Subject: Small air cylinders for our packing machines

We run about 3,000 packing machines and pay for their repairs ourselves. We need compact, double-acting air cylinders that bolt straight onto the machine, with 30 mm stroke: one of 12 mm bore and one of 8 mm, about 5,000 of each a year. They should be mid-priced. Our fitters must be able to renew the seals on a bench with hand tools.

At 0.5 MPa the larger must lift 3.4 kg and the smaller 1.5 kg by pushing. The machine guides the load, leaving at most 1 N of side force. Empty rods move at up to 500 mm/s, loaded ones at 100 mm/s, without outside stops. The air is filtered, 0.15 to 0.7 MPa; proof pressure is 1.05 MPa. The halls are dry.

The machines are already drilled. Larger / smaller:
- Two side bolts, M4 / M3, 38.5 / 41.5 mm apart along the stroke and 11 / 8 mm from the rod's axis. The M4 socket heads must not stand proud.
- Or two end bolts, 8 / 7 mm apart, at the same distance from the axis.
- Rod axis 15.5 / 11 mm from the mounting edge.
- Retracted rod tip 20 / 17.5 mm ahead of the front side bolt.
- Rod thread M5 / M4; air ports M5 / M3, facing away from the mounting edge.
- The smaller also centres in an 11 mm hole through a 3 mm plate.
- Our 4 mm round magnetic switches must slide into both.

The room is 19 x 32 mm and 75 mm long, rod retracted, for the larger, and 15 x 24 x 70 mm for the smaller. Some ride on moving arms, so please stay under 75 g and 40 g.

We know you as a small turning and milling shop that assembles by hand and has no roller-burnishing tools. Please design within that.

# The design

**What the loads ask of the air**

The 12 mm bore has 113 mm² of piston, so 0.5 MPa pushes with 56.5 N. The 3.4 kg load weighs 33.4 N, or 59% of that. The 8 mm bore pushes with 25.1 N against 14.7 N, also 59%. The rest covers seal friction and acceleration.

The end of the stroke is harder on the structure. At 100 mm/s the loads carry 3.4 × 0.1² / 2 = 0.017 J and 0.0075 J. I allow 0.03 J and 0.009 J. The stops stand 30.4 mm apart, so that tolerances never leave the stroke short.

**One block, closed at the back**

A barrel between two covers on four tie rods would fit the 19 mm width. It needs a second cover, a second static seal and four rods, and the rods compete with the switches and bolts for the corners. A round barrel needs a separate bracket to meet the drilled holes.

I choose a solid block with a blind bore and one front cover. The rear wall is 2 mm thick. The blocks measure 17 × 28.5 × 52 mm and 13 × 21 × 48 mm.

Mass settles the metal. The larger block holds about 14 cm³: roughly 38 g in aluminium, but 110 g in steel, which breaks the 75 g limit alone. Aluminium 6063-T6 also extrudes well. At 5,000 a year a die is worthwhile, because it gives the undercut switch slots and the label recesses without milling. The bore is cut from solid, since an extruded hole would run through the back.

**Switches, bolts and ports in one small section**

The switch slots are 4.25 mm round. The larger block has one in each corner beside the port face, with 2.65 mm of wall to the bore. On the smaller, two slots and an M3 port with its chamfer need 4.25 + 4.25 + 3.5 = 12 mm of the 13 mm width, leaving 1 mm for all the walls. It therefore gets one slot, with the ports moved 3 mm off centre.

The M4 heads sink into counterbores 7.5 mm wide and 7 mm deep, which leave 1.1 mm to the cover's bore. Side and end holes cross, so only one set takes bolts at a time.

**Getting air past the piston without cutting its seal**

A port as wide as M5 opening straight into the bore would cut the seal. Each port instead ends in a blind floor with a fine drilling, 1.5 mm on the larger and 1 mm on the smaller. At 500 mm/s the air in either drilling moves at about 32 m/s: 113 × 0.5 / 1.77.

The rear drilling opens over a relieved tail on the piston. The front one opens in a step of 12.6 mm, or 9 mm on the smaller. The free piston seals measure about 12.4 and 8.4 mm, so they pass these drillings unsqueezed at assembly. In work they never reach them.

**Two ways to hold a cover**

On the larger cylinder an internal ring in a 14.6 mm groove holds the cover, and pliers release it. The cover has a 7 mm collar that lengthens the rod's outer guide land to 2.5 mm. An ordinary ring, with lugs of about 3.7 mm, would leave only 14 − 7.4 = 6.6 mm, so I buy one with inverted lugs. The worst outward load is a 300 N blow plus 79 N of push. Even if only a third of the groove's 13.5 mm² carries it, the pressure is 84 MPa, half the metal's yield.

The smaller cover must stand out as an 11 mm boss from an 11 mm seat, so no ring fits in front of it. It screws in on M9.5 × 0.5, with flats 9.5 mm apart. Brass lets it serve as a bare bearing for the rod.

**Rod, piston and magnet**

The rods are stainless 303, nominally 6 and 5 mm, ground 0.06 mm under. The cover is one bearing and the piston's 1.5 mm rear land the other. With the larger rod out, 1 N at its tip puts about 60.8 / 15.4 = 3.9 N on the cover's outer edge. This short guide suits a guided load and nothing more.

The piston screws onto a stud, M4 or M3, and clamps a magnet holder against the rod's shoulder. The holder's hub carries the clamping force, so the brittle magnet does not. Tightening to 0.8 and 0.6 N m gives about 1,000 N in each stud (0.8 / (0.2 × 0.004)), or 700 N after a 30% loss to friction. That exceeds the larger's 300 N blow at the front stop, but not the smaller's 850 N. The smaller needs at least 0.73 N m, once its stud is shown to bear that and repeated blows. Anaerobic adhesive locks and seals the thread. Piston and holder are brass on the larger and aluminium 6061 on the smaller; neither metal diverts the magnet's field.

**Stopping softly, and stopping hard**

The larger cylinder has a moulded TPU bumper at each end. At an estimated 1,500 N/mm, 0.03 J gives √(2 × 30 × 1500) = 300 N and 0.2 mm of squeeze. The rear bumper stands 0.4 mm beyond its metal spigot, so the spigot stays clear.

Between the smaller rod and its bore there is only 1.5 mm for a ring of rubber and its clearance. I let metal meet metal there. At an estimated 40,000 N/mm, 0.009 J gives about 850 N. With the push, the cover sees 885 N. Even with its 1,320 N of clamping added in full, the thread's 31 mm² or so in shear carry 71 MPa, against a shear yield of about 98 MPa.

**Making them in a small shop**

- **Bodies:** sawn from the extrusion and machined in five set-ups. The bore comes last, so that reaming and honing clear the burrs of the drillings. Honing to Ra 0.2 needs no burnishing rollers. The bodies are then anodised.
- **Covers, pistons, holders and rods:** turned, with flats milled where needed. The rods' running length is ground centreless.
- **Bumpers:** moulded; 10,000 a year carries a small mould.
- **Labels:** cut from polyester film.
- **Bought:** nitrile seals and O-rings, magnets, the magnet washer, the retaining ring, the rod nuts and the printed sheets.

There are no cables. Hoses, valve and flow controls belong to the machine.

**Assembly and repair**

The front bumper, holder, washer and magnet go on the larger rod, then the piston, its seal and the rear bumper. The smaller rod takes only holder, magnet, piston and seal. The greased set slides in from the front; on the smaller, a thin sleeve covers the body's thread. The cover follows with its two seals, over a cone that eases the rod seal onto the rod. The ring snaps in, or the smaller cover is tightened to 2.5 N m on thread locker; the model still says 1.5 N m and must be corrected. The rod nut and the label come last. Each cylinder is then to be boxed with its printed sheet; neither sheet nor sleeve is in the model yet.

For repair, pliers or a spanner open the front and all three seals come within reach. The bonded piston stays on its rod. The smaller cover goes back on fresh thread locker, with a torque wrench set to 2.5 N m, as the printed sheet is to say.

**Check against the request**

- **Lift 3.4 and 1.5 kg by pushing at 0.5 MPa:** met, at 59% of the push.
- **Room:** met. The larger is 17 × 28.5 × 66 mm retracted, in 19 × 32 × 75 mm; the smaller 13 × 21 × 62.5 mm, in 15 × 24 × 70 mm. Its M3 side bolts need heads no higher than 2 mm; a 3 mm socket head would pass the 15 mm width, so low heads must be agreed with the buyer.
- **Mass:** met by estimate, about 60 g of 75 and 37 g of 40; to be weighed.
- **Bolts, axes, rod tips, threads, ports and centring boss:** met at nominal size. Side bolts are 38.5 and 41.5 mm apart, end bolts 8 and 7 mm, all 11 and 8 mm from the axes; these lie 15.5 and 11 mm from the edge. Tips stand 6 + 14 = 20 and 3 + 14.5 = 17.5 mm ahead. The boss and its hole are both 11 mm, so their tolerances must leave a sliding fit.
- **Switches:** the slots fit; sensing through the wall is to be tested. The smaller has only one slot for all its switches.
- **Stroke:** met, 30.4 mm between stops.
- **500 mm/s empty, and starting at 0.15 MPa:** to be tested.
- **100 mm/s loaded:** within the energy allowed, but the smaller's stud first needs the higher torque given above; the stops are to be tested. The limits are about 130 and 105 mm/s, so flow controls must be set with care.
- **1 N side force:** to be tested for wear.
- **Proof at 1.05 MPa:** to be tested. The thinnest wall under pressure is 0.75 mm, at the smaller cover's seat, where the hoop stress is 1.05 × 5.5 / 0.75 = 7.7 MPa.
- **Seals renewed with hand tools:** to be tested. The front opens with pliers or a spanner, but the rod seal must be folded into a closed groove, and the smaller cylinder needs its fitting sleeve and a torque wrench.
- **Dry halls:** met; the blackened steel ring would not suit wet ones.
- **Your shop:** met for turning, milling and hand assembly. Honing needs its own tools; extruding, moulding, die cutting, centreless grinding and coating are outside work.
- **Middle price, 5,000 of each a year:** not costed; machining times and quotes are needed.

These weak spots remain:
- Lifting the full load by pulling takes 79% and 96% of the pull at 0.5 MPa, which leaves too little for friction. It calls for 0.7 MPa, where it takes 56% and 69%.
- The smaller body's wall thins to 0.5 mm at the mouth of its seat; trial bodies must show that it survives machining.
- Its cover depends on its torque, and one that works loose could be thrown out by the air. At 1.5 N m it would be clamped with only about 1.5 / (0.2 × 0.0095) = 790 N, less than the 885 N peak. The 2.5 N m clamps with about 1,320 N, or 920 N if friction robs it of 30%, and loads the thread to (885 + 1,320) / 31 = 71 MPa. As 920 N is barely above the peak, the thread locker still matters, and the cover needs a mechanical lock as well before release.
- Without air, neither rod is held, and nothing keys either rod against turning. A lifted load could drop on a hand, so the printed sheet must warn to prop it before anyone reaches under it. Whether the machines have a lock or check valves to hold it is still to be asked.

design.py (build123d, millimetres) builds the pieces and their assembly, and ends with product, the parts list, where each made piece names the folder of its shop programs. Its other words: bodies: what moves as one, the first standing still; joins: how the copies of a body hold; joints: a tree, each at 0 in the pose drawn; stops: copies that meet at the end of a range; order: each copy with the way it comes from, and how far; show: about six seconds of the product at work; yearly: how many are made in a year; spec: the ratings, loads, sizes and flows of such a product; drives: what moves each axis; tools: tool points with their payload.

FILE: design.py
"""Every piece is drawn about the bore's axis, with +z the way the rod comes out and +x toward the ports."""

import math

from build123d import *


# ---------------------------------------------------------------- sizes that both cylinders share
STROKE = 30  # tolerance 0 to +1
TRAVEL = STROKE + 0.4  # from stop to stop, so that the tolerances never leave the stroke short
RATED_MPA, PEAK_MPA, PROOF_MPA = 0.5, 0.7, 1.05
TOP_SPEED = 500  # mm/s
LOAD_RATIO = 0.6  # the share of its force that a cylinder moves
ROD_PLAY = 0.06  # on the diameter, off the rod; an anodised cover takes 0.025 of it
PISTON_PLAY = 0.15  # on the diameter, off the piston
SEAT_PLAY = 0.08  # on the diameter, off the cover; anodising takes up to 0.05 of it
HOLDER_PLAY = 0.4  # the magnet holder runs clear of the bore
NICK = 0.1  # broken edges of seating faces and seal grooves
BREAK = 0.2  # small chamfers
LEAD = 0.3  # lead-in chamfers
LEAD_ANGLE = 30  # lead-ins that a seal passes, to the axis
ROD_LEAD_ANGLE = 25  # the cone from a rod's thread up to its full diameter, which the rod seal passes
EDGE_R = 0.5  # long edges of the extrusions
LIP_R = 0.4  # lips of the switch slots
RECESS_DEPTH = 0.25  # label recess with 45 degree flanks
SLOT_D = 4.25  # takes the standard 4 mm round (C-slot) cylinder switch, at the extrusion's tolerance
HOLE_CHAMFER = 0.25
REAM_STOCK = 0.2  # on the diameter
HONE_STOCK = 0.05  # on the diameter; the bores are honed to Ra 0.2 before anodising, in place of roller burnishing
REAM_SHORT, HONE_SHORT = 0.5, 1.5  # reamer and hone stop short of the bore's floor, behind the piston's lands
FLOOR = 2  # rear wall of the blind bore
CORD = 1  # cover O-rings
CORD_DEPTH, CORD_WIDTH = 0.8, 1.3  # their grooves: 20% squeeze, 76% fill
CORD_LEAD = 0.25  # the mouth of their seats is wider than the stretched ring
ROD_SEAL_T, PISTON_SEAL_T = 1.6, 1.4
SEAL_SIDE_PLAY = 0.2  # a moving seal in its groove
LIP_SQUEEZE = 0.15  # each lip of a rod seal stands out by this
CROWN_SQUEEZE = 0.11  # a piston seal, as a share of its free height: light, so that the rod starts at 0.15 MPa
ROD_SEAL_W, GROOVE_W = ROD_SEAL_T + SEAL_SIDE_PLAY, PISTON_SEAL_T + SEAL_SIDE_PLAY
REAR_LAND, FRONT_LAND = 1.5, 0.8  # beside the piston seal; the rear one is the rod's second bearing
MAGNET_T = 2  # +-0.1
HUB_PLAY = 0.2  # a magnet on its hub
STUD_PLAY = 0.1  # a holder on the rod's stud
STUD_SHORT = 0.2  # the stud ends inside the piston
RUN_OUT = 1.5  # between a rod's thread and its full diameter
THREAD_PLAY = 0.05  # off the pitch diameter of each turned thread: class 6g, in holes that are 6H after anodising
LABEL_T, LABEL_R = 0.1, 0.6  # self-adhesive film, left blank


class Big:
    """The 12 mm bore."""

    BORE = 12
    PAYLOAD_KG = 3.4  # 60% of the rated push, with the body bolted down and the load in line with the rod or on a guide of its own
    STOP_JOULES, STOP_STIFFNESS = 0.03, 1500  # the most that a bumper may take, and its N/mm
    # body
    WIDTH, HEIGHT, LENGTH = 17, 28.5, 52
    FOOT = 15.5  # bore axis to the mounting edge
    TOP = HEIGHT - FOOT  # bore axis to the port face
    RECESS = 11
    SLOT_X, SLOT_Y = 9.3, 5.45  # a switch slot in each corner beside the port face
    LAND = 9.8  # width of the port face
    LIP_X = 10.5  # where the broad faces end
    HOLE_D, HOLE_X, AXIAL_PITCH = 4.3, 11, 8  # for M4 bolts
    CROSS_FIRST, CROSS_PITCH = 6, 38.5
    CBORE_D, CBORE_DEPTH = 7.5, 7  # for the heads of ISO 4762 M4
    PORT, PORT_PITCH, PORT_THREAD, PORT_DEPTH = 5, 0.8, 4.7, 5.9  # M5 x 0.8 air ports
    PORT_FRONT, PORT_REAR, PORT_Y = 7.5, 5, 0
    PASSAGE, PASSAGE_BACK = 1.5, 1.2  # the drilling into the bore, set back from the port's middle
    SEAT_D, SEAT_DEPTH = 14, 3.4
    MOUTH = 0.4  # chamfer of the seat
    CORD_SEAT, STEP_DEPTH = 12.6, 9.6  # pilots and seals the cover's plug; the piston seal passes the front drilling here unsqueezed
    BORE_LEAD = (CORD_SEAT - BORE) / 2
    RING_GROOVE, RING_SLOT, RING_EDGE = 14.6, 1.15, 1.2  # the DIN 472 groove of a 14 mm bore, for a V-type ring
    # retaining ring
    RING_T, RING_WIDTH, RING_GAP = 1, 1.9, 3.9  # with inverted lugs it leaves 10.2 clear round the collar on its way in
    RING_ARC, RING_SHIFT = 13.6, 0.5  # its outer edge between back and lugs is an off-centre circle
    RING_LUG, RING_HOLE = 2.6, 1  # length of the lugs, and their plier holes
    RING_PLAY = 0.15  # end play under the ring; anodising takes 0.05 of it
    # cover, from its nose
    COVER_DEPTH = 8.1  # front face to the nose
    FLANGE_D, FLANGE_Z = SEAT_D - SEAT_PLAY, COVER_DEPTH - SEAT_DEPTH
    COVER_FACE = COVER_DEPTH - RING_EDGE - RING_T - RING_PLAY
    COLLAR_D, COLLAR_SUNK, COLLAR_BREAK = 7, 0.8, 0.15  # its top lies below the front face, chamfered inside and out
    COLLAR_ROOT = 0.6  # a cone braces the collar on the cover's face
    COVER_LENGTH = COVER_DEPTH - COLLAR_SUNK
    O_RING, CORD_Z = 10.5, 1.9
    ROD_SEAL_D, ROD_SEAL_Z = 8.6, 2.75
    # rod
    ROD, END, END_PITCH = 6, 5, 0.8  # M5 x 0.8 rod end
    REACH, END_LENGTH = 14, 10.5  # tip from the front face, retracted; tip from the full diameter
    FLATS, FLATS_LENGTH = 5, 3
    STUD, STUD_PITCH = 4, 0.7  # M4 for the piston
    NUT_FLATS, NUT_T = 8, 4  # DIN 934 M5
    # piston, from its rear end
    SPIGOT = 1  # barbed; carries the rear bumper
    TAIL_D, TAIL = 11, 2.1  # relief under the rear port
    TAIL_FLATS = 10  # for the driver that tightens the piston to 0.8 N m
    GROOVE_D = 9
    # magnet and its holder
    MAGNET_D, MAGNET_HOLE = 11, 6
    WASHER_D, WASHER_T, WASHER_FITTED = 10, 1, 0.8  # squeezed 10 to 30% over the magnet's tolerance
    HUB = MAGNET_T + WASHER_FITTED
    # bumpers
    BUMPER_D, BUMPER_T = 9.6, 1.4
    BUMPER_HOLE, BUMPER_LIP, BUMPER_SEAT = 5.1, 0.6, 5.4  # an inner lip, stretched into a neck of the rod or of the spigot
    VENTS, VENT_W, VENT_DEPTH = 4, 1.2, 0.4  # let the air under a seated bumper
    # places along the body, retracted
    PISTON_Z = FLOOR + BUMPER_T - SPIGOT
    COVER_Z = LENGTH - COVER_DEPTH
    SHOULDER_Z = COVER_Z - TRAVEL - BUMPER_T
    LABEL_L, LABEL_W, LABEL_Z = 28, 8.5, 25
    NUT_BACK = 3.4  # the rod's tip stands out of the nut
    ROD_TURN, NUT_TURN, RING_TURN = 65, 0, -100


class Small:
    """The 8 mm bore."""

    BORE = 8
    PAYLOAD_KG = 1.5  # 60% of the rated push, with the body bolted down and the load in line with the rod or on a guide of its own
    STOP_JOULES, STOP_STIFFNESS = 0.009, 40000  # the most that the bare metal stops may take, and the N/mm of rod, stud and holder
    # body
    WIDTH, HEIGHT, LENGTH = 13, 21, 48
    FOOT = 11
    TOP = HEIGHT - FOOT
    RECESS = 8.5
    SLOT_X, SLOT_Y, SLOT_MOUTH = 7.9, 3.4, 3  # one switch slot, open to the port face; its mouth clears the switch's 2.8 rib
    HOLE_D, HOLE_X, AXIAL_PITCH = 3.3, 8, 7  # for M3 bolts
    CROSS_FIRST, CROSS_PITCH = 3, 41.5
    PORT, PORT_PITCH, PORT_THREAD, PORT_DEPTH = 3, 0.5, 3.5, 4.5  # M3 x 0.5 air ports
    PORT_FRONT, PORT_REAR, PORT_Y = 6, 3.5, -3
    PASSAGE, PASSAGE_BACK = 1, 0.7  # the drilling into the bore, set back from the port's middle
    SEAT_D, SEAT_DEPTH = 11, 3  # pilots the boss and seals on its O-ring; the cover is screwed down on its floor
    CORD_SEAT = SEAT_D
    THREAD, THREAD_PITCH = 9.5, 0.5  # M9.5 x 0.5 for the cover; its 9 mm core takes a fitting sleeve round the piston seal
    THREAD_DEPTH, STEP_DEPTH = 7.35, 8.2  # tapped 1.5 pitches past the cover's thread; the core hole
    BORE_LEAD = 0.45
    # cover, from its nose
    COVER_DEPTH = 7.1
    NOSE_D, NOSE = 7, 0.5  # relief under the front port, and the front stop
    VENT_W, VENT_DEPTH = 1.5, 0.4  # a slot across the nose lets the air onto a seated piston
    SHOULDER = COVER_DEPTH - SEAT_DEPTH
    RELIEF_D, RELIEF = 8.8, 2 * THREAD_PITCH  # between thread and shoulder
    BOSS_D, BOSS_H = SEAT_D, 3  # centring boss
    BOSS_FLATS, BOSS_FLATS_LENGTH = 9.5, 2.4
    COVER_LENGTH = COVER_DEPTH + BOSS_H
    O_RING, CORD_Z = 9, SHOULDER + 0.8
    ROD_SEAL_D, ROD_SEAL_Z = 7.6, 7.5
    # rod
    ROD, END, END_PITCH = 5, 4, 0.7  # M4 x 0.7 rod end
    REACH, END_LENGTH = 14.5, 8.5
    FLATS, FLATS_LENGTH = 4, 2.5
    STUD, STUD_PITCH = 3, 0.5  # M3 for the piston; the rod is of cold-drawn bar
    NUT_FLATS, NUT_T = 7, 3.2  # DIN 934 M4
    # piston, from its rear end
    SPIGOT = 0
    TAIL_D, TAIL = 6, 1.3  # relief under the rear port, and the rear stop
    TAIL_FLATS = 4.5  # for the driver that tightens the piston to 0.6 N m
    GROOVE_D = 5
    # magnet and its holder
    MAGNET_D, MAGNET_HOLE = 7, 5
    HUB = MAGNET_T + 0.2  # the hub, longer than the thickest magnet, takes the piston's clamping force
    # places along the body, retracted
    PISTON_Z = FLOOR
    COVER_Z = LENGTH - COVER_DEPTH
    SHOULDER_Z = COVER_Z - TRAVEL
    LABEL_L, LABEL_W, LABEL_Z = 18, 6.6, 25.5
    NUT_BACK = 2.9
    ROD_TURN, NUT_TURN, COVER_TURN = 60, 22, 53
    AT_X, AT_Y, YAW = 47, -41, -8.5  # its rear face on the bore's axis, from the axis of the 12 mm bore


for S in (Big, Small):  # sizes that follow from the above
    S.ROD_D = S.ROD - ROD_PLAY
    S.PISTON_D = S.BORE - PISTON_PLAY
    S.HOLDER_D = S.BORE - HOLDER_PLAY
    S.HUB_D = S.MAGNET_HOLE - HUB_PLAY
    S.PLUG_D = S.CORD_SEAT - SEAT_PLAY
    S.CORD_ROOT = S.CORD_SEAT - 2 * CORD_DEPTH
    S.GROOVE_Z = S.TAIL + REAR_LAND
    S.PISTON_LENGTH = S.GROOVE_Z + GROOVE_W + FRONT_LAND
    S.HOLDER_Z = S.PISTON_Z + S.PISTON_LENGTH
    S.HOLDER_LENGTH = S.SHOULDER_Z - S.HOLDER_Z
    S.ROD_Z = S.PISTON_Z + STUD_SHORT
    S.STUD_LENGTH = S.SHOULDER_Z - S.ROD_Z
    S.ROD_LENGTH = S.LENGTH + S.REACH - S.ROD_Z
    S.NECK = S.ROD_LENGTH - S.END_LENGTH  # where the full diameter ends, from the rod's rear end
    S.AXIAL_HOLES = [(-S.HOLE_X, side * S.AXIAL_PITCH / 2) for side in (-1, 1)]
    S.CROSS_Z = [S.LENGTH - S.CROSS_FIRST, S.LENGTH - S.CROSS_FIRST - S.CROSS_PITCH]
    S.PORT_Z = [S.LENGTH - S.PORT_FRONT, S.PORT_REAR]
    S.PUSH_AREA = math.pi / 4 * S.BORE**2
    S.PULL_AREA = math.pi / 4 * (S.BORE**2 - S.ROD**2)
    S.BLOW = math.sqrt(2000 * S.STOP_JOULES * S.STOP_STIFFNESS)  # N on a stop

UP = (Align.CENTER, Align.CENTER, Align.MIN)
DOWN = (Align.CENTER, Align.CENTER, Align.MAX)


def rims(builder, *circles):
    """The round edges about z with these (diameter, height)."""
    return [e for e in builder.edges().filter_by(GeomType.CIRCLE)
            if any(abs(2 * e.radius - d) < 1e-4 and (e.arc_center - Vector(0, 0, z)).length < 1e-4 for d, z in circles)]


def slope_length(rise, angle=LEAD_ANGLE):
    """The length along the axis of a lead-in that rises so far."""
    return rise / math.tan(math.radians(angle))


def tip_chamfer(pitch):
    """A male thread starts with a chamfer down to its root."""
    return round(0.65 * pitch + 0.04, 1)


# ---------------------------------------------------------------- bodies
def section(S):
    """The extrusion: a block with its switch slots and a label recess in each broad face."""
    with BuildSketch() as profile:
        with Locations((S.TOP - S.HEIGHT / 2, 0)):
            Rectangle(S.HEIGHT, S.WIDTH)
        fillet(profile.vertices(), EDGE_R)
        blank = [Vector(v) for v in profile.vertices()]
        if S is Big:
            for side, align in ((1, Align.MIN), (-1, Align.MAX)):
                with Locations((S.LIP_X, side * S.LAND / 2)):
                    Rectangle(S.WIDTH, S.WIDTH, align=(Align.MIN, align), mode=Mode.SUBTRACT)
                with Locations((S.SLOT_X, side * S.SLOT_Y)):
                    Circle(SLOT_D / 2, mode=Mode.SUBTRACT)
        else:
            with Locations((S.SLOT_X, S.SLOT_Y)):
                Circle(SLOT_D / 2, mode=Mode.SUBTRACT)
                Rectangle(SLOT_D, S.SLOT_MOUTH, align=(Align.MIN, Align.CENTER), mode=Mode.SUBTRACT)
        lips = [v for v in profile.vertices() if v.X > S.SLOT_X and all((Vector(v) - b).length > 1e-4 for b in blank)
                and abs(abs(v.Y) - S.SLOT_Y) > 1e-4]
        fillet(lips, LIP_R if S is Big else BREAK)
        for side in (-1, 1):
            with Locations((0, side * (S.WIDTH - RECESS_DEPTH) / 2)):
                Trapezoid(S.RECESS + RECESS_DEPTH, RECESS_DEPTH, 45, rotation=90 + side * 90, mode=Mode.SUBTRACT)
    return profile.sketch


def lead_in(d, rise, z):
    """The cone that eases a seal into a bore of diameter d, from that height down."""
    with BuildPart() as cone, Locations((0, 0, z)):
        Cone(d / 2, d / 2 + rise, slope_length(rise), align=DOWN)
    return cone.part


def bored_block(S):
    """What both bodies share: the blind bore, the cover's seat, four mounting holes and two ports."""
    with BuildPart() as block:
        extrude(section(S), amount=S.LENGTH)
        with Locations((0, 0, S.LENGTH)):
            Cylinder((S.BORE - REAM_STOCK) / 2, S.LENGTH - FLOOR, align=DOWN, mode=Mode.SUBTRACT)
            Cylinder(S.BORE / 2, S.LENGTH - FLOOR - REAM_SHORT, align=DOWN, mode=Mode.SUBTRACT)
            Cylinder(S.SEAT_D / 2, S.SEAT_DEPTH, align=DOWN, mode=Mode.SUBTRACT)
        add(lead_in(S.BORE, S.BORE_LEAD, S.LENGTH - S.STEP_DEPTH), mode=Mode.SUBTRACT)
        for end in (Plane.XY.offset(S.LENGTH), Plane((0, 0, 0), (1, 0, 0), (0, 0, -1))):  # axial holes
            with Locations(end), Locations(*S.AXIAL_HOLES):
                CounterSinkHole(S.HOLE_D / 2, S.HOLE_D / 2 + HOLE_CHAMFER, S.LENGTH / 2, 90)
        for z in S.CROSS_Z:  # cross holes
            for side in (-1, 1):
                with Locations(Plane((-S.HOLE_X, side * S.WIDTH / 2, z), (1, 0, 0), (0, side, 0))):
                    CounterSinkHole(S.HOLE_D / 2, S.HOLE_D / 2 + HOLE_CHAMFER, S.WIDTH / 2, 90)
        for z in S.PORT_Z:  # ports: thread, core hole, and the drilling into the bore
            with Locations(Plane((S.TOP, S.PORT_Y, z), (0, 1, 0), (1, 0, 0))):
                CounterSinkHole(S.PORT / 2, S.PORT / 2 + HOLE_CHAMFER, S.PORT_THREAD, 90)
                Cylinder((S.PORT - S.PORT_PITCH) / 2, S.PORT_DEPTH, align=DOWN, mode=Mode.SUBTRACT)
            with Locations(Plane((S.TOP, S.PORT_Y, z - S.PASSAGE_BACK), (0, 1, 0), (1, 0, 0))):
                Cylinder(S.PASSAGE / 2, S.TOP, align=DOWN, mode=Mode.SUBTRACT)
    return block.part


def make_body_12():
    S = Big
    with BuildPart() as body:
        add(bored_block(S))
        chamfer(rims(body, (S.SEAT_D, S.LENGTH)), S.MOUTH)
        with Locations((0, 0, S.LENGTH)):
            Cylinder(S.CORD_SEAT / 2, S.STEP_DEPTH, align=DOWN, mode=Mode.SUBTRACT)
        add(lead_in(S.CORD_SEAT, CORD_LEAD, S.LENGTH - S.SEAT_DEPTH), mode=Mode.SUBTRACT)
        with Locations((0, 0, S.LENGTH - S.RING_EDGE)):
            Cylinder(S.RING_GROOVE / 2, S.RING_SLOT, align=DOWN, mode=Mode.SUBTRACT)
        with Locations(Plane.XZ.offset(S.WIDTH / 2)), Locations(*[(-S.HOLE_X, z) for z in S.CROSS_Z]):
            CounterSinkHole(S.CBORE_D / 2, S.CBORE_D / 2 + BREAK, S.CBORE_DEPTH, 90)
    return body.part


def make_body_8():
    S = Small
    with BuildPart() as body:
        add(bored_block(S))
        add(lead_in(S.CORD_SEAT, CORD_LEAD, S.LENGTH), mode=Mode.SUBTRACT)
        with Locations((0, 0, S.LENGTH)):
            Cylinder(S.THREAD / 2, S.THREAD_DEPTH, align=DOWN, mode=Mode.SUBTRACT)
            Cylinder((S.THREAD - S.THREAD_PITCH) / 2, S.STEP_DEPTH, align=DOWN, mode=Mode.SUBTRACT)
    return body.part


# ---------------------------------------------------------------- covers
def cover_grooves(S):
    """The guide bore, the rod seal's groove with its edges broken, and the O-ring's groove."""
    with BuildPart() as cuts:
        with BuildSketch(Plane.XZ) as profile:
            Rectangle(S.ROD / 2, S.COVER_LENGTH, align=Align.MIN)
            with Locations((0, S.ROD_SEAL_Z)):
                Rectangle(S.ROD_SEAL_D / 2, ROD_SEAL_W, align=Align.MIN)
            chamfer([v for v in profile.vertices() if abs(v.X - S.ROD / 2) < 1e-4 and 0 < v.Y < S.COVER_LENGTH - NICK], NICK)
            with Locations((S.CORD_ROOT / 2, S.CORD_Z)):
                Rectangle(CORD, CORD_WIDTH, align=Align.MIN)
        revolve(axis=Axis.Z)
    return cuts.part


def make_cover_12():
    S = Big
    with BuildPart() as cover:
        Cylinder(S.PLUG_D / 2, S.FLANGE_Z, align=UP)
        with Locations((0, 0, S.FLANGE_Z)):
            Cylinder(S.FLANGE_D / 2, S.COVER_FACE - S.FLANGE_Z, align=UP)
        Cylinder(S.COLLAR_D / 2, S.COVER_LENGTH, align=UP)
        chamfer(rims(cover, (S.COLLAR_D, S.COVER_FACE)), S.COLLAR_ROOT)
        add(cover_grooves(S), mode=Mode.SUBTRACT)
        chamfer(rims(cover, (S.PLUG_D, 0), (S.ROD, 0)), LEAD)
        chamfer(rims(cover, (S.FLANGE_D, S.FLANGE_Z), (S.FLANGE_D, S.COVER_FACE)), NICK)
        chamfer(rims(cover, (S.COLLAR_D, S.COVER_LENGTH), (S.ROD, S.COVER_LENGTH)), S.COLLAR_BREAK)
    return cover.part


def make_cover_8():
    S = Small
    with BuildPart() as cover:
        Cylinder(S.NOSE_D / 2, S.NOSE, align=UP)
        with Locations((0, 0, S.NOSE)):
            Cylinder(S.THREAD / 2, S.SHOULDER - S.RELIEF - S.NOSE, align=UP)
        with Locations((0, 0, S.SHOULDER)):
            Cylinder(S.RELIEF_D / 2, S.RELIEF, align=DOWN)
            Cylinder(S.PLUG_D / 2, S.SEAT_DEPTH, align=UP)
        with Locations((0, 0, S.COVER_DEPTH)):
            Cylinder(S.BOSS_D / 2, S.BOSS_H, align=UP)
        add(cover_grooves(S), mode=Mode.SUBTRACT)
        chamfer(rims(cover, (S.THREAD, S.NOSE)), tip_chamfer(S.THREAD_PITCH))
        chamfer(rims(cover, (S.BOSS_D, S.COVER_LENGTH), (S.ROD, 0)), LEAD)
        chamfer(rims(cover, (S.NOSE_D, 0), (S.ROD, S.COVER_LENGTH)), BREAK)
        chamfer(rims(cover, (S.PLUG_D, S.SHOULDER)), NICK)
        Box(S.BORE, S.VENT_W, S.VENT_DEPTH, align=UP, mode=Mode.SUBTRACT)
        with Locations((0, 0, S.COVER_LENGTH)), PolarLocations(S.BOSS_FLATS / 2, 2):  # spanner flats
            Box(S.BOSS_D, S.BOSS_D, S.BOSS_FLATS_LENGTH, align=(Align.MIN, Align.CENTER, Align.MAX), mode=Mode.SUBTRACT)
    return cover.part


# ---------------------------------------------------------------- rods, pistons, magnet holders, bumpers
def bumper_neck(z):
    """The groove for a bumper's lip, from that height up."""
    with BuildPart() as groove, Locations((0, 0, z)):
        Cylinder(Big.BUMPER_D / 2, Big.BUMPER_LIP, align=UP)
        Hole(Big.BUMPER_SEAT / 2)
    return groove.part


def rod(S):
    cone = slope_length((S.ROD_D - S.END) / 2, ROD_LEAD_ANGLE)
    flat, foot, ramp = S.FLATS / 2, S.NECK - S.FLATS_LENGTH, (S.ROD - S.FLATS) / 2
    with BuildPart() as bar:
        Cylinder(S.STUD / 2, S.STUD_LENGTH, align=UP)
        with Locations((0, 0, S.STUD_LENGTH)):
            Cylinder(S.ROD_D / 2, S.NECK - S.STUD_LENGTH, align=UP)
        with Locations((0, 0, S.NECK)):
            Cylinder(S.END / 2, S.END_LENGTH, align=UP)
            Cone(S.ROD_D / 2, S.END / 2, cone, align=UP)  # lead-in for the rod seal
        if S is Big:
            add(bumper_neck(S.STUD_LENGTH), mode=Mode.SUBTRACT)
        else:
            chamfer(rims(bar, (S.ROD_D, S.STUD_LENGTH)), NICK)
        chamfer(rims(bar, (S.STUD, 0)), tip_chamfer(S.STUD_PITCH))
        chamfer(rims(bar, (S.END, S.ROD_LENGTH)), tip_chamfer(S.END_PITCH))
        with BuildSketch(Plane.XZ):  # spanner flats; each runs out in a ramp that lifts the rod seal's lip
            Polygon((flat, foot), (flat + ramp, foot - slope_length(ramp)), (flat + ramp, S.NECK + cone), (flat, S.NECK + cone), align=None)
            mirror(about=Plane.YZ)
        extrude(amount=S.ROD, both=True, mode=Mode.SUBTRACT)
    return bar.part


def piston(S):
    with BuildPart() as disc:
        if S.SPIGOT:
            Cylinder(S.ROD_D / 2, S.SPIGOT, align=UP)
            add(bumper_neck(S.SPIGOT - S.BUMPER_LIP), mode=Mode.SUBTRACT)
        with Locations((0, 0, S.SPIGOT)):
            Cylinder(S.TAIL_D / 2, S.TAIL - S.SPIGOT, align=UP)
        with Locations((0, 0, S.TAIL)):
            Cylinder(S.PISTON_D / 2, S.PISTON_LENGTH - S.TAIL, align=UP)
        with Locations((0, 0, S.GROOVE_Z)):  # the seal's groove
            Cylinder(S.BORE / 2, GROOVE_W, align=UP, mode=Mode.SUBTRACT)
            Cylinder(S.GROOVE_D / 2, GROOVE_W, align=UP)
        Hole(S.STUD / 2)
        chamfer(rims(disc, (S.PISTON_D, S.TAIL), (S.PISTON_D, S.PISTON_LENGTH), (S.TAIL_D, S.SPIGOT), (S.ROD_D, 0), (S.STUD, S.PISTON_LENGTH)), BREAK)
        with PolarLocations(S.TAIL_FLATS / 2, 2):  # driving flats on the tail, clear of the lands and the seal
            Box(S.BORE, S.BORE, S.TAIL, align=(Align.MIN, Align.CENTER, Align.MIN), mode=Mode.SUBTRACT)
    return disc.part


def magnet_holder(S):
    with BuildPart() as holder:
        Cylinder(S.HUB_D / 2, S.HUB, align=UP)
        with Locations((0, 0, S.HUB)):
            Cylinder(S.HOLDER_D / 2, S.HOLDER_LENGTH - S.HUB, align=UP)
        Hole((S.STUD + STUD_PLAY) / 2)
        chamfer(rims(holder, (S.HUB_D, 0)), NICK)
        chamfer(rims(holder, (S.HOLDER_D, S.HUB), (S.HOLDER_D, S.HOLDER_LENGTH), (S.STUD + STUD_PLAY, S.HOLDER_LENGTH)), BREAK)
    return holder.part


def make_rod_12():
    return rod(Big)


def make_rod_8():
    return rod(Small)


def make_piston_12():
    return piston(Big)


def make_piston_8():
    return piston(Small)


def make_magnet_holder_12():
    return magnet_holder(Big)


def make_magnet_holder_8():
    return magnet_holder(Small)


def make_bumper():
    S = Big
    with BuildPart() as bumper:
        Cylinder(S.BUMPER_D / 2, S.BUMPER_T, align=UP)
        with Locations((0, 0, S.BUMPER_T)):
            CounterBoreHole(S.BUMPER_HOLE / 2, S.ROD / 2, S.BUMPER_T - S.BUMPER_LIP)
        with Locations((0, 0, S.BUMPER_T)), PolarLocations(0, S.VENTS, 180 / S.VENTS):
            Box(S.BUMPER_D, S.VENT_W, S.VENT_DEPTH, align=(Align.MIN, Align.CENTER, Align.MAX), mode=Mode.SUBTRACT)
    return bumper.part


def label(S):
    with BuildPart() as film:
        with BuildSketch():
            RectangleRounded(S.LABEL_W, S.LABEL_L, LABEL_R)
        extrude(amount=LABEL_T)
    return film.part


def make_label_12():
    return label(Big)


def make_label_8():
    return label(Small)


# ---------------------------------------------------------------- bought parts
def make_rod_seal(S):
    """U-cup: its heel at the top, its lips down toward the air."""
    inner, outer, t = S.ROD / 2, S.ROD_SEAL_D / 2, ROD_SEAL_T
    mid, lip = (inner + outer) / 2, (outer - inner) / 3
    with BuildPart() as seal:
        with BuildSketch(Plane.XZ):
            Polygon((inner, t), (inner, t / 2), (inner - LIP_SQUEEZE, 0), (inner - LIP_SQUEEZE + lip, 0), (mid, 0.4 * t),
                    (outer + LIP_SQUEEZE - lip, 0), (outer + LIP_SQUEEZE, 0), (outer, t / 2), (outer, t), align=None)
        revolve(axis=Axis.Z)
    return seal.part


def make_piston_seal(S):
    """Two-way seal: a wide foot, and a narrow round crown with room for grease at each side."""
    height, t = (S.BORE - S.GROOVE_D) / 2 / (1 - CROWN_SQUEEZE), PISTON_SEAL_T
    crown = 0.6 * t
    with BuildPart() as seal:
        with BuildSketch(Plane.XZ), Locations((S.GROOVE_D / 2, 0)):
            Rectangle(0.3 * height, t, align=(Align.MIN, Align.CENTER))
            Rectangle(height - crown / 2, crown, align=(Align.MIN, Align.CENTER))
            with Locations((height - crown / 2, 0)):
                Circle(crown / 2)
        revolve(axis=Axis.Z)
    return seal.part


def make_o_ring(S):
    with BuildPart() as ring:
        Torus((S.CORD_SEAT - CORD) / 2, CORD / 2)
    return ring.part


def make_magnet(S):
    with BuildPart() as magnet:
        Cylinder(S.MAGNET_D / 2, MAGNET_T, align=UP)
        Hole(S.MAGNET_HOLE / 2)
        chamfer(magnet.edges().filter_by(GeomType.CIRCLE), BREAK)
    return magnet.part


def make_magnet_washer():
    with BuildPart() as washer:
        Cylinder(Big.WASHER_D / 2, Big.WASHER_T, align=UP)
        Hole(Big.MAGNET_HOLE / 2)
    return washer.part


def make_nut(S):
    corner = S.NUT_FLATS / 2 / math.cos(math.radians(30))
    drop = (corner - S.NUT_FLATS / 2) * math.tan(math.radians(30))
    with BuildPart() as nut:
        with BuildSketch():
            RegularPolygon(corner, 6)
        extrude(amount=S.NUT_T)
        with BuildSketch(Plane.XZ):
            Polygon((S.END / 2, 0), (S.NUT_FLATS / 2, 0), (corner, drop), (corner, S.NUT_T - drop), (S.NUT_FLATS / 2, S.NUT_T), (S.END / 2, S.NUT_T), align=None)
        revolve(axis=Axis.Z, mode=Mode.INTERSECT)
    return nut.part


def make_retaining_ring():
    """Bore circlip with inverted lugs, sprung into its groove, with its gap toward -y. Its inner edge is a plain circle."""
    S = Big
    outer, inner = S.RING_GROOVE / 2, S.RING_GROOVE / 2 - S.RING_WIDTH
    reach, across = (inner + S.SEAT_D / 2) / 2, (S.RING_GAP + S.RING_LUG) / 2
    with BuildPart() as ring:
        with BuildSketch():
            with Locations((0, S.RING_SHIFT)):  # off centre: the ring thins toward its lugs
                Circle(S.RING_ARC / 2)
            Rectangle(S.RING_GAP + 2 * S.RING_LUG, 2 * outer, align=(Align.CENTER, Align.MAX))  # the lugs stand outward
            Circle(outer, mode=Mode.INTERSECT)
            Circle(inner, mode=Mode.SUBTRACT)
            Rectangle(S.RING_GAP, 2 * outer, align=(Align.CENTER, Align.MAX), mode=Mode.SUBTRACT)
            with Locations(*[(side * across, -math.sqrt(reach**2 - across**2)) for side in (-1, 1)]):  # for the pliers
                Circle(S.RING_HOLE / 2, mode=Mode.SUBTRACT)
        extrude(amount=S.RING_T)
    return ring.part


# ---------------------------------------------------------------- the two cylinders, retracted
Big.PLACE = Location((0, 0, 0))
Small.PLACE = Pos(Small.AT_X, Small.AT_Y, Small.FOOT) * Rot(0, 0, Small.YAW) * Rot(0, -90, 0)


def on(S, z=0, turn=0):
    """On that cylinder's axis, z from its rear face."""
    return S.PLACE * Pos(0, 0, z) * Rot(0, 0, turn)


def on_recess(S):
    return S.PLACE * Pos(0, RECESS_DEPTH - S.WIDTH / 2, S.LABEL_Z) * Rot(90, 0, 0)


if __name__ == "__main__":
    bumper = make_bumper()
    assembly = Compound(children=[
        on(Big) * make_body_12(),  # Body 12-1
        on(Big, Big.COVER_Z) * make_cover_12(),  # Cover 12-1
        on(Big, Big.COVER_Z + Big.ROD_SEAL_Z + SEAL_SIDE_PLAY) * make_rod_seal(Big),  # Rod seal 12-1
        on(Big, Big.COVER_Z + Big.CORD_Z + CORD_WIDTH / 2) * make_o_ring(Big),  # O-ring 12-1
        on(Big, Big.LENGTH - Big.RING_EDGE - Big.RING_T, Big.RING_TURN) * make_retaining_ring(),  # Retaining ring-1
        on_recess(Big) * make_label_12(),  # Label 12-1
        on(Big, Big.ROD_Z, Big.ROD_TURN) * make_rod_12(),  # Rod 12-1
        on(Big, Big.PISTON_Z) * make_piston_12(),  # Piston 12-1
        on(Big, Big.PISTON_Z + Big.GROOVE_Z + GROOVE_W / 2) * make_piston_seal(Big),  # Piston seal 12-1
        on(Big, Big.HOLDER_Z) * make_magnet_holder_12(),  # Magnet holder 12-1
        on(Big, Big.HOLDER_Z) * make_magnet(Big),  # Magnet 12-1
        on(Big, Big.HOLDER_Z + MAGNET_T - (Big.WASHER_T - Big.WASHER_FITTED) / 2) * make_magnet_washer(),  # Magnet washer-1
        on(Big, FLOOR + Big.BUMPER_T) * Rot(180, 0, 0) * bumper,  # Bumper-1
        on(Big, Big.SHOULDER_Z) * bumper,  # Bumper-2
        on(Big, Big.LENGTH + Big.REACH - Big.NUT_BACK - Big.NUT_T, Big.NUT_TURN) * make_nut(Big),  # Rod nut 12-1
        on(Small) * make_body_8(),  # Body 8-1
        on(Small, Small.COVER_Z, Small.COVER_TURN) * make_cover_8(),  # Cover 8-1
        on(Small, Small.COVER_Z + Small.ROD_SEAL_Z + SEAL_SIDE_PLAY) * make_rod_seal(Small),  # Rod seal 8-1
        on(Small, Small.COVER_Z + Small.CORD_Z + CORD_WIDTH / 2) * make_o_ring(Small),  # O-ring 8-1
        on_recess(Small) * make_label_8(),  # Label 8-1
        on(Small, Small.ROD_Z, Small.ROD_TURN) * make_rod_8(),  # Rod 8-1
        on(Small, Small.PISTON_Z) * make_piston_8(),  # Piston 8-1
        on(Small, Small.PISTON_Z + Small.GROOVE_Z + GROOVE_W / 2) * make_piston_seal(Small),  # Piston seal 8-1
        on(Small, Small.HOLDER_Z) * make_magnet_holder_8(),  # Magnet holder 8-1
        on(Small, Small.HOLDER_Z + Small.HUB - MAGNET_T) * make_magnet(Small),  # Magnet 8-1
        on(Small, Small.LENGTH + Small.REACH - Small.NUT_BACK - Small.NUT_T, Small.NUT_TURN) * make_nut(Small),  # Rod nut 8-1
    ])


# ---------------------------------------------------------------- the product
def point(S, x, y, z):
    return [round(v, 3) for v in (S.PLACE * Pos(x, y, z)).position]


def way(S, x, y, z):
    return [round(v, 6) for v in (S.PLACE * Pos(x, y, z)).position - S.PLACE.position]


def thread(male, d, pitch, z0, z1):
    return {"male": male, "d": d, "pitch": pitch, "from": [0, 0, z0], "to": [0, 0, z1]}


def shared_pieces(S):
    """The pieces that both sizes have, but for body, cover, piston and holder."""
    n = S.BORE
    rubber = {"material": "rubber NBR", "finish": "black rubber"}
    return {
        f"Rod {n}": {"folder": f"rod_{n}", "material": "stainless steel 303", "finish": "stainless steel",
                     "threads": [thread(True, S.STUD, S.STUD_PITCH, 0, S.STUD_LENGTH - RUN_OUT), thread(True, S.END, S.END_PITCH, S.NECK + RUN_OUT, S.ROD_LENGTH)]},
        f"Label {n}": {"folder": f"label_{n}", "material": "PET", "finish": "#eceff8 plastic"},
        f"Rod seal {n}": {"bought": f"pneumatic U-cup rod seal {S.ROD} x {S.ROD_SEAL_D} x {ROD_SEAL_T}, NBR, 10 bar", **rubber},
        f"Piston seal {n}": {"bought": f"pneumatic two-way piston seal {n} x {S.GROOVE_D} x {PISTON_SEAL_T}, NBR, 10 bar", **rubber},
        f"O-ring {n}": {"bought": f"ORING {S.O_RING}x{CORD}", **rubber},
        f"Magnet {n}": {"bought": f"ring magnet {S.MAGNET_D} x {S.MAGNET_HOLE} x {MAGNET_T}, magnetised along, neodymium", "material": "neodymium magnet", "finish": "nickel",
                        "grams": 1.0 if S is Big else 0.28},
        f"Rod nut {n}": {"bought": f"hexagon nut DIN 934 M{S.END}, nickel plated", "material": "steel", "finish": "nickel",
                         "threads": [thread(False, S.END, S.END_PITCH, 0, S.NUT_T)]},
    }


def air_ways(S):
    """From each port to its side of the piston, at half stroke."""
    beside_rod = (S.BORE + S.ROD) / 4
    rooms = (S.COVER_Z - STROKE / 4, FLOOR + STROKE / 4)
    return [{"of": "air", "bar": 10 * PEAK_MPA, "in": point(S, S.TOP - 1, S.PORT_Y, port), "out": point(S, beside_rod, 0, room),
             "open": {f"stroke {S.BORE}": STROKE / 2}, "bore": 0.8 * S.PASSAGE} for port, room in zip(S.PORT_Z, rooms)]


def strokes(S):
    """The payload on the push; the same share of the force on the pull; the payload on the pull, at the highest pressure."""
    weight, pull, name = S.PAYLOAD_KG * 9.81, S.PULL_AREA * RATED_MPA, f"stroke {S.BORE}"
    return [{"drive": name, "by": "fluid", "out": name, "travel": STROKE, "newtons": round(load, 1), "rated": round(force, 1)}
            for load, force in ((weight, S.PUSH_AREA * RATED_MPA), (LOAD_RATIO * pull, pull), (weight, S.PULL_AREA * PEAK_MPA))]


def assembly_steps(S):
    """The piston is tightened on the rod before its seal goes on. A seal tool folds the rod seal in at the cover's outer end. Both sets go in from the front."""
    n, out, back = S.BORE, way(S, 0, 0, 1), way(S, 0, 0, -1)

    def put(name, side, travel):
        return {"put": [name], "from": side, "travel": travel}

    def big(*steps):
        return steps if S is Big else ()

    return [
        put(f"Body {n}-1", [0, 0, 1], 30),
        {"group": f"rod set {n}", "steps": [
            {"put": [f"Rod {n}-1"]},
            *big(put("Bumper-2", back, 15)),
            put(f"Magnet holder {n}-1", back, 15),
            *big(put("Magnet washer-1", back, 15)),
            put(f"Magnet {n}-1", back, 15),
            put(f"Piston {n}-1", back, 15),
            put(f"Piston seal {n}-1", back, 8),
            *big(put("Bumper-1", back, 5))]},
        put(f"@rod set {n}", out, S.LENGTH),
        {"group": f"cover set {n}", "steps": [{"put": [f"Cover {n}-1"]}, put(f"Rod seal {n}-1", out, 6), put(f"O-ring {n}-1", back, 10)]},
        put(f"@cover set {n}", out, 25),
        *big(put("Retaining ring-1", out, 20)),
        put(f"Rod nut {n}-1", out, 10),
        put(f"Label {n}-1", way(S, 0, -1, 0), 5),
    ]


# Supply: filtered air at 0.15 to 0.7 MPa from an outside 5/2 valve; the rear port extends, the front port retracts.
# At 0.5 MPa the 12 mm bore pushes 56.5 N and pulls 42.4 N; the 8 mm bore pushes 25.1 N and pulls 15.3 N, less the friction of the greased seals.
# The payload is lifted by the push, or moved level on a guide of its own: the rod takes no more than 1 N from the side.
# Lifted by the pull, it needs 0.7 MPa (59.4 N and 21.4 N); at 0.5 MPa the pull lifts 2.6 kg and 0.9 kg.
# The stops take the bare rod at top speed. With the full payload, outside flow controls hold the 12 mm bore to 130 mm/s and the 8 mm bore to 105 mm/s,
# or an outside stop takes the blow. Without air the rod is not held.
# There are no electrics: the switch slots are empty, as sold. The rod nuts are loose, as sold: each is a jam nut for the user's workpiece.
product = {
    "name": "Compact free-mount air cylinders, 12 x 30 and 8 x 30",
    "yearly": 5000,
    "pieces": {
        "Body 12": {"folder": "body_12", "material": "aluminium 6063-T6", "finish": "#dcdddb anodised aluminium"},
        "Cover 12": {"folder": "cover_12", "material": "aluminium 6061-T6", "finish": "#dcdddb anodised aluminium"},
        "Piston 12": {"folder": "piston_12", "material": "brass C360", "finish": "brass", "threads": [thread(False, Big.STUD, Big.STUD_PITCH, 0, Big.PISTON_LENGTH)]},
        "Magnet holder 12": {"folder": "magnet_holder_12", "material": "brass C360", "finish": "brass"},
        "Bumper": {"folder": "bumper", "material": "TPU", "finish": "#d9c48a plastic"},
        "Magnet washer": {"bought": f"flat nitrile washer {Big.MAGNET_HOLE} x {Big.WASHER_D} x {Big.WASHER_T}", "material": "rubber NBR", "finish": "black rubber"},
        "Retaining ring": {"bought": f"bore circlip with inverted lugs, V type, {Big.SEAT_D} x {Big.RING_T}, groove {Big.RING_GROOVE} x {Big.RING_SLOT}", "material": "spring steel",
                           "finish": "blackened spring steel", "grams": 0.5},
        **shared_pieces(Big),
        "Body 8": {"folder": "body_8", "material": "aluminium 6063-T6", "finish": "#dcdddb anodised aluminium",
                   "threads": [thread(False, Small.THREAD, Small.THREAD_PITCH, Small.LENGTH - Small.THREAD_DEPTH, Small.LENGTH - Small.SEAT_DEPTH)]},
        "Cover 8": {"folder": "cover_8", "material": "brass C360", "finish": "brass", "threads": [thread(True, Small.THREAD, Small.THREAD_PITCH, Small.NOSE, Small.SHOULDER - Small.RELIEF)]},
        "Piston 8": {"folder": "piston_8", "material": "aluminium 6061-T6", "finish": "aluminium", "threads": [thread(False, Small.STUD, Small.STUD_PITCH, 0, Small.PISTON_LENGTH)]},
        "Magnet holder 8": {"folder": "magnet_holder_8", "material": "aluminium 6061-T6", "finish": "aluminium"},
        **shared_pieces(Small),
    },
    "bodies": {
        "housings": ["Body 12-1", "Body 8-1"],
        "rod 12": ["Rod 12-1", "Piston 12-1", "Piston seal 12-1", "Magnet holder 12-1", "Magnet 12-1", "Magnet washer-1", "Bumper-1", "Bumper-2", "Rod nut 12-1"],
        "rod 8": ["Rod 8-1", "Piston 8-1", "Piston seal 8-1", "Magnet holder 8-1", "Magnet 8-1", "Rod nut 8-1"],
    },
    "joins": [
        ["Retaining ring-1", "Body 12-1", "snap"],
        ["Bumper-1", "Piston 12-1", "snap"],
        ["Bumper-2", "Rod 12-1", "press"],  # stretched into the rod's neck, where the holder shuts it in
        ["Piston 12-1", "Rod 12-1", "glue"],  # anaerobic adhesive on an activator locks and seals the thread
        ["Piston 8-1", "Rod 8-1", "glue"],  # likewise
        ["Magnet 8-1", "Magnet holder 8-1", "glue"],  # takes up the play on the hub
        ["Cover 8-1", "Body 8-1", "glue"],  # screwed down with 1.5 N m on a thread locker that a spanner undoes
        ["Label 12-1", "Body 12-1", "glue"],
        ["Label 8-1", "Body 8-1", "glue"],
    ],
    # each rod is also free to turn about its axis, held only by its seals; that is not driven, and only the slide is listed
    "joints": [{"name": f"stroke {S.BORE}", "type": "slide", "on": "housings", "moves": f"rod {S.BORE}", "at": point(S, 0, 0, S.COVER_Z), "axis": way(S, 0, 0, 1),
                "range": [0, TRAVEL]} for S in (Big, Small)],
    "stops": [
        {"joint": "stroke 12", "at": 0, "between": ["Bumper-1", "Body 12-1"]},
        {"joint": "stroke 12", "at": TRAVEL, "between": ["Bumper-2", "Cover 12-1"]},
        {"joint": "stroke 8", "at": 0, "between": ["Piston 8-1", "Body 8-1"]},
        {"joint": "stroke 8", "at": TRAVEL, "between": ["Magnet holder 8-1", "Cover 8-1"]},
    ],
    # rated and peak are the push at 0.5 and 0.7 MPa; the pull is 75% of it on the 12 mm bore and 61% on the 8 mm bore
    "drives": [{"joint": f"stroke {S.BORE}", "by": [f"Body {S.BORE}-1", f"Piston {S.BORE}-1"], "rated": round(S.PUSH_AREA * RATED_MPA, 1),
                "peak": round(S.PUSH_AREA * PEAK_MPA, 1), "speed": TOP_SPEED, "brake": False} for S in (Big, Small)],
    "tools": [{"on": f"Rod {S.BORE}-1", "at": point(S, 0, 0, S.LENGTH + S.REACH), "payload_kg": S.PAYLOAD_KG} for S in (Big, Small)],
    "order": [*assembly_steps(Big), *assembly_steps(Small)],
    "show": [
        {"move": {"stroke 12": TRAVEL}, "seconds": 1},
        {"move": {"stroke 8": TRAVEL}, "seconds": 1},
        {"move": {"stroke 12": 0}, "seconds": 1},
        {"move": {"stroke 8": 0}, "seconds": 1},
        {"move": {"stroke 12": TRAVEL, "stroke 8": TRAVEL}, "seconds": 1},
        {"move": {"stroke 12": 0, "stroke 8": 0}, "seconds": 1},
    ],
    "spec": {
        "grams": 100,
        "mates": [[f"{piece} {S.BORE}-1", f"M{d}"] for S in (Big, Small) for piece, d in (("Body", S.PORT), ("Rod", S.END))],
        "work": [stroke for S in (Big, Small) for stroke in strokes(S)],
        "loads": [*({"in": f"Body {S.BORE}-1", "bar": 10 * PROOF_MPA} for S in (Big, Small)),
                  *({"joint": f"stroke {S.BORE}", "newtons": round(S.PUSH_AREA * PEAK_MPA + S.BLOW)} for S in (Big, Small))],
        "flows": [flow for S in (Big, Small) for flow in air_ways(S)],
    },
}
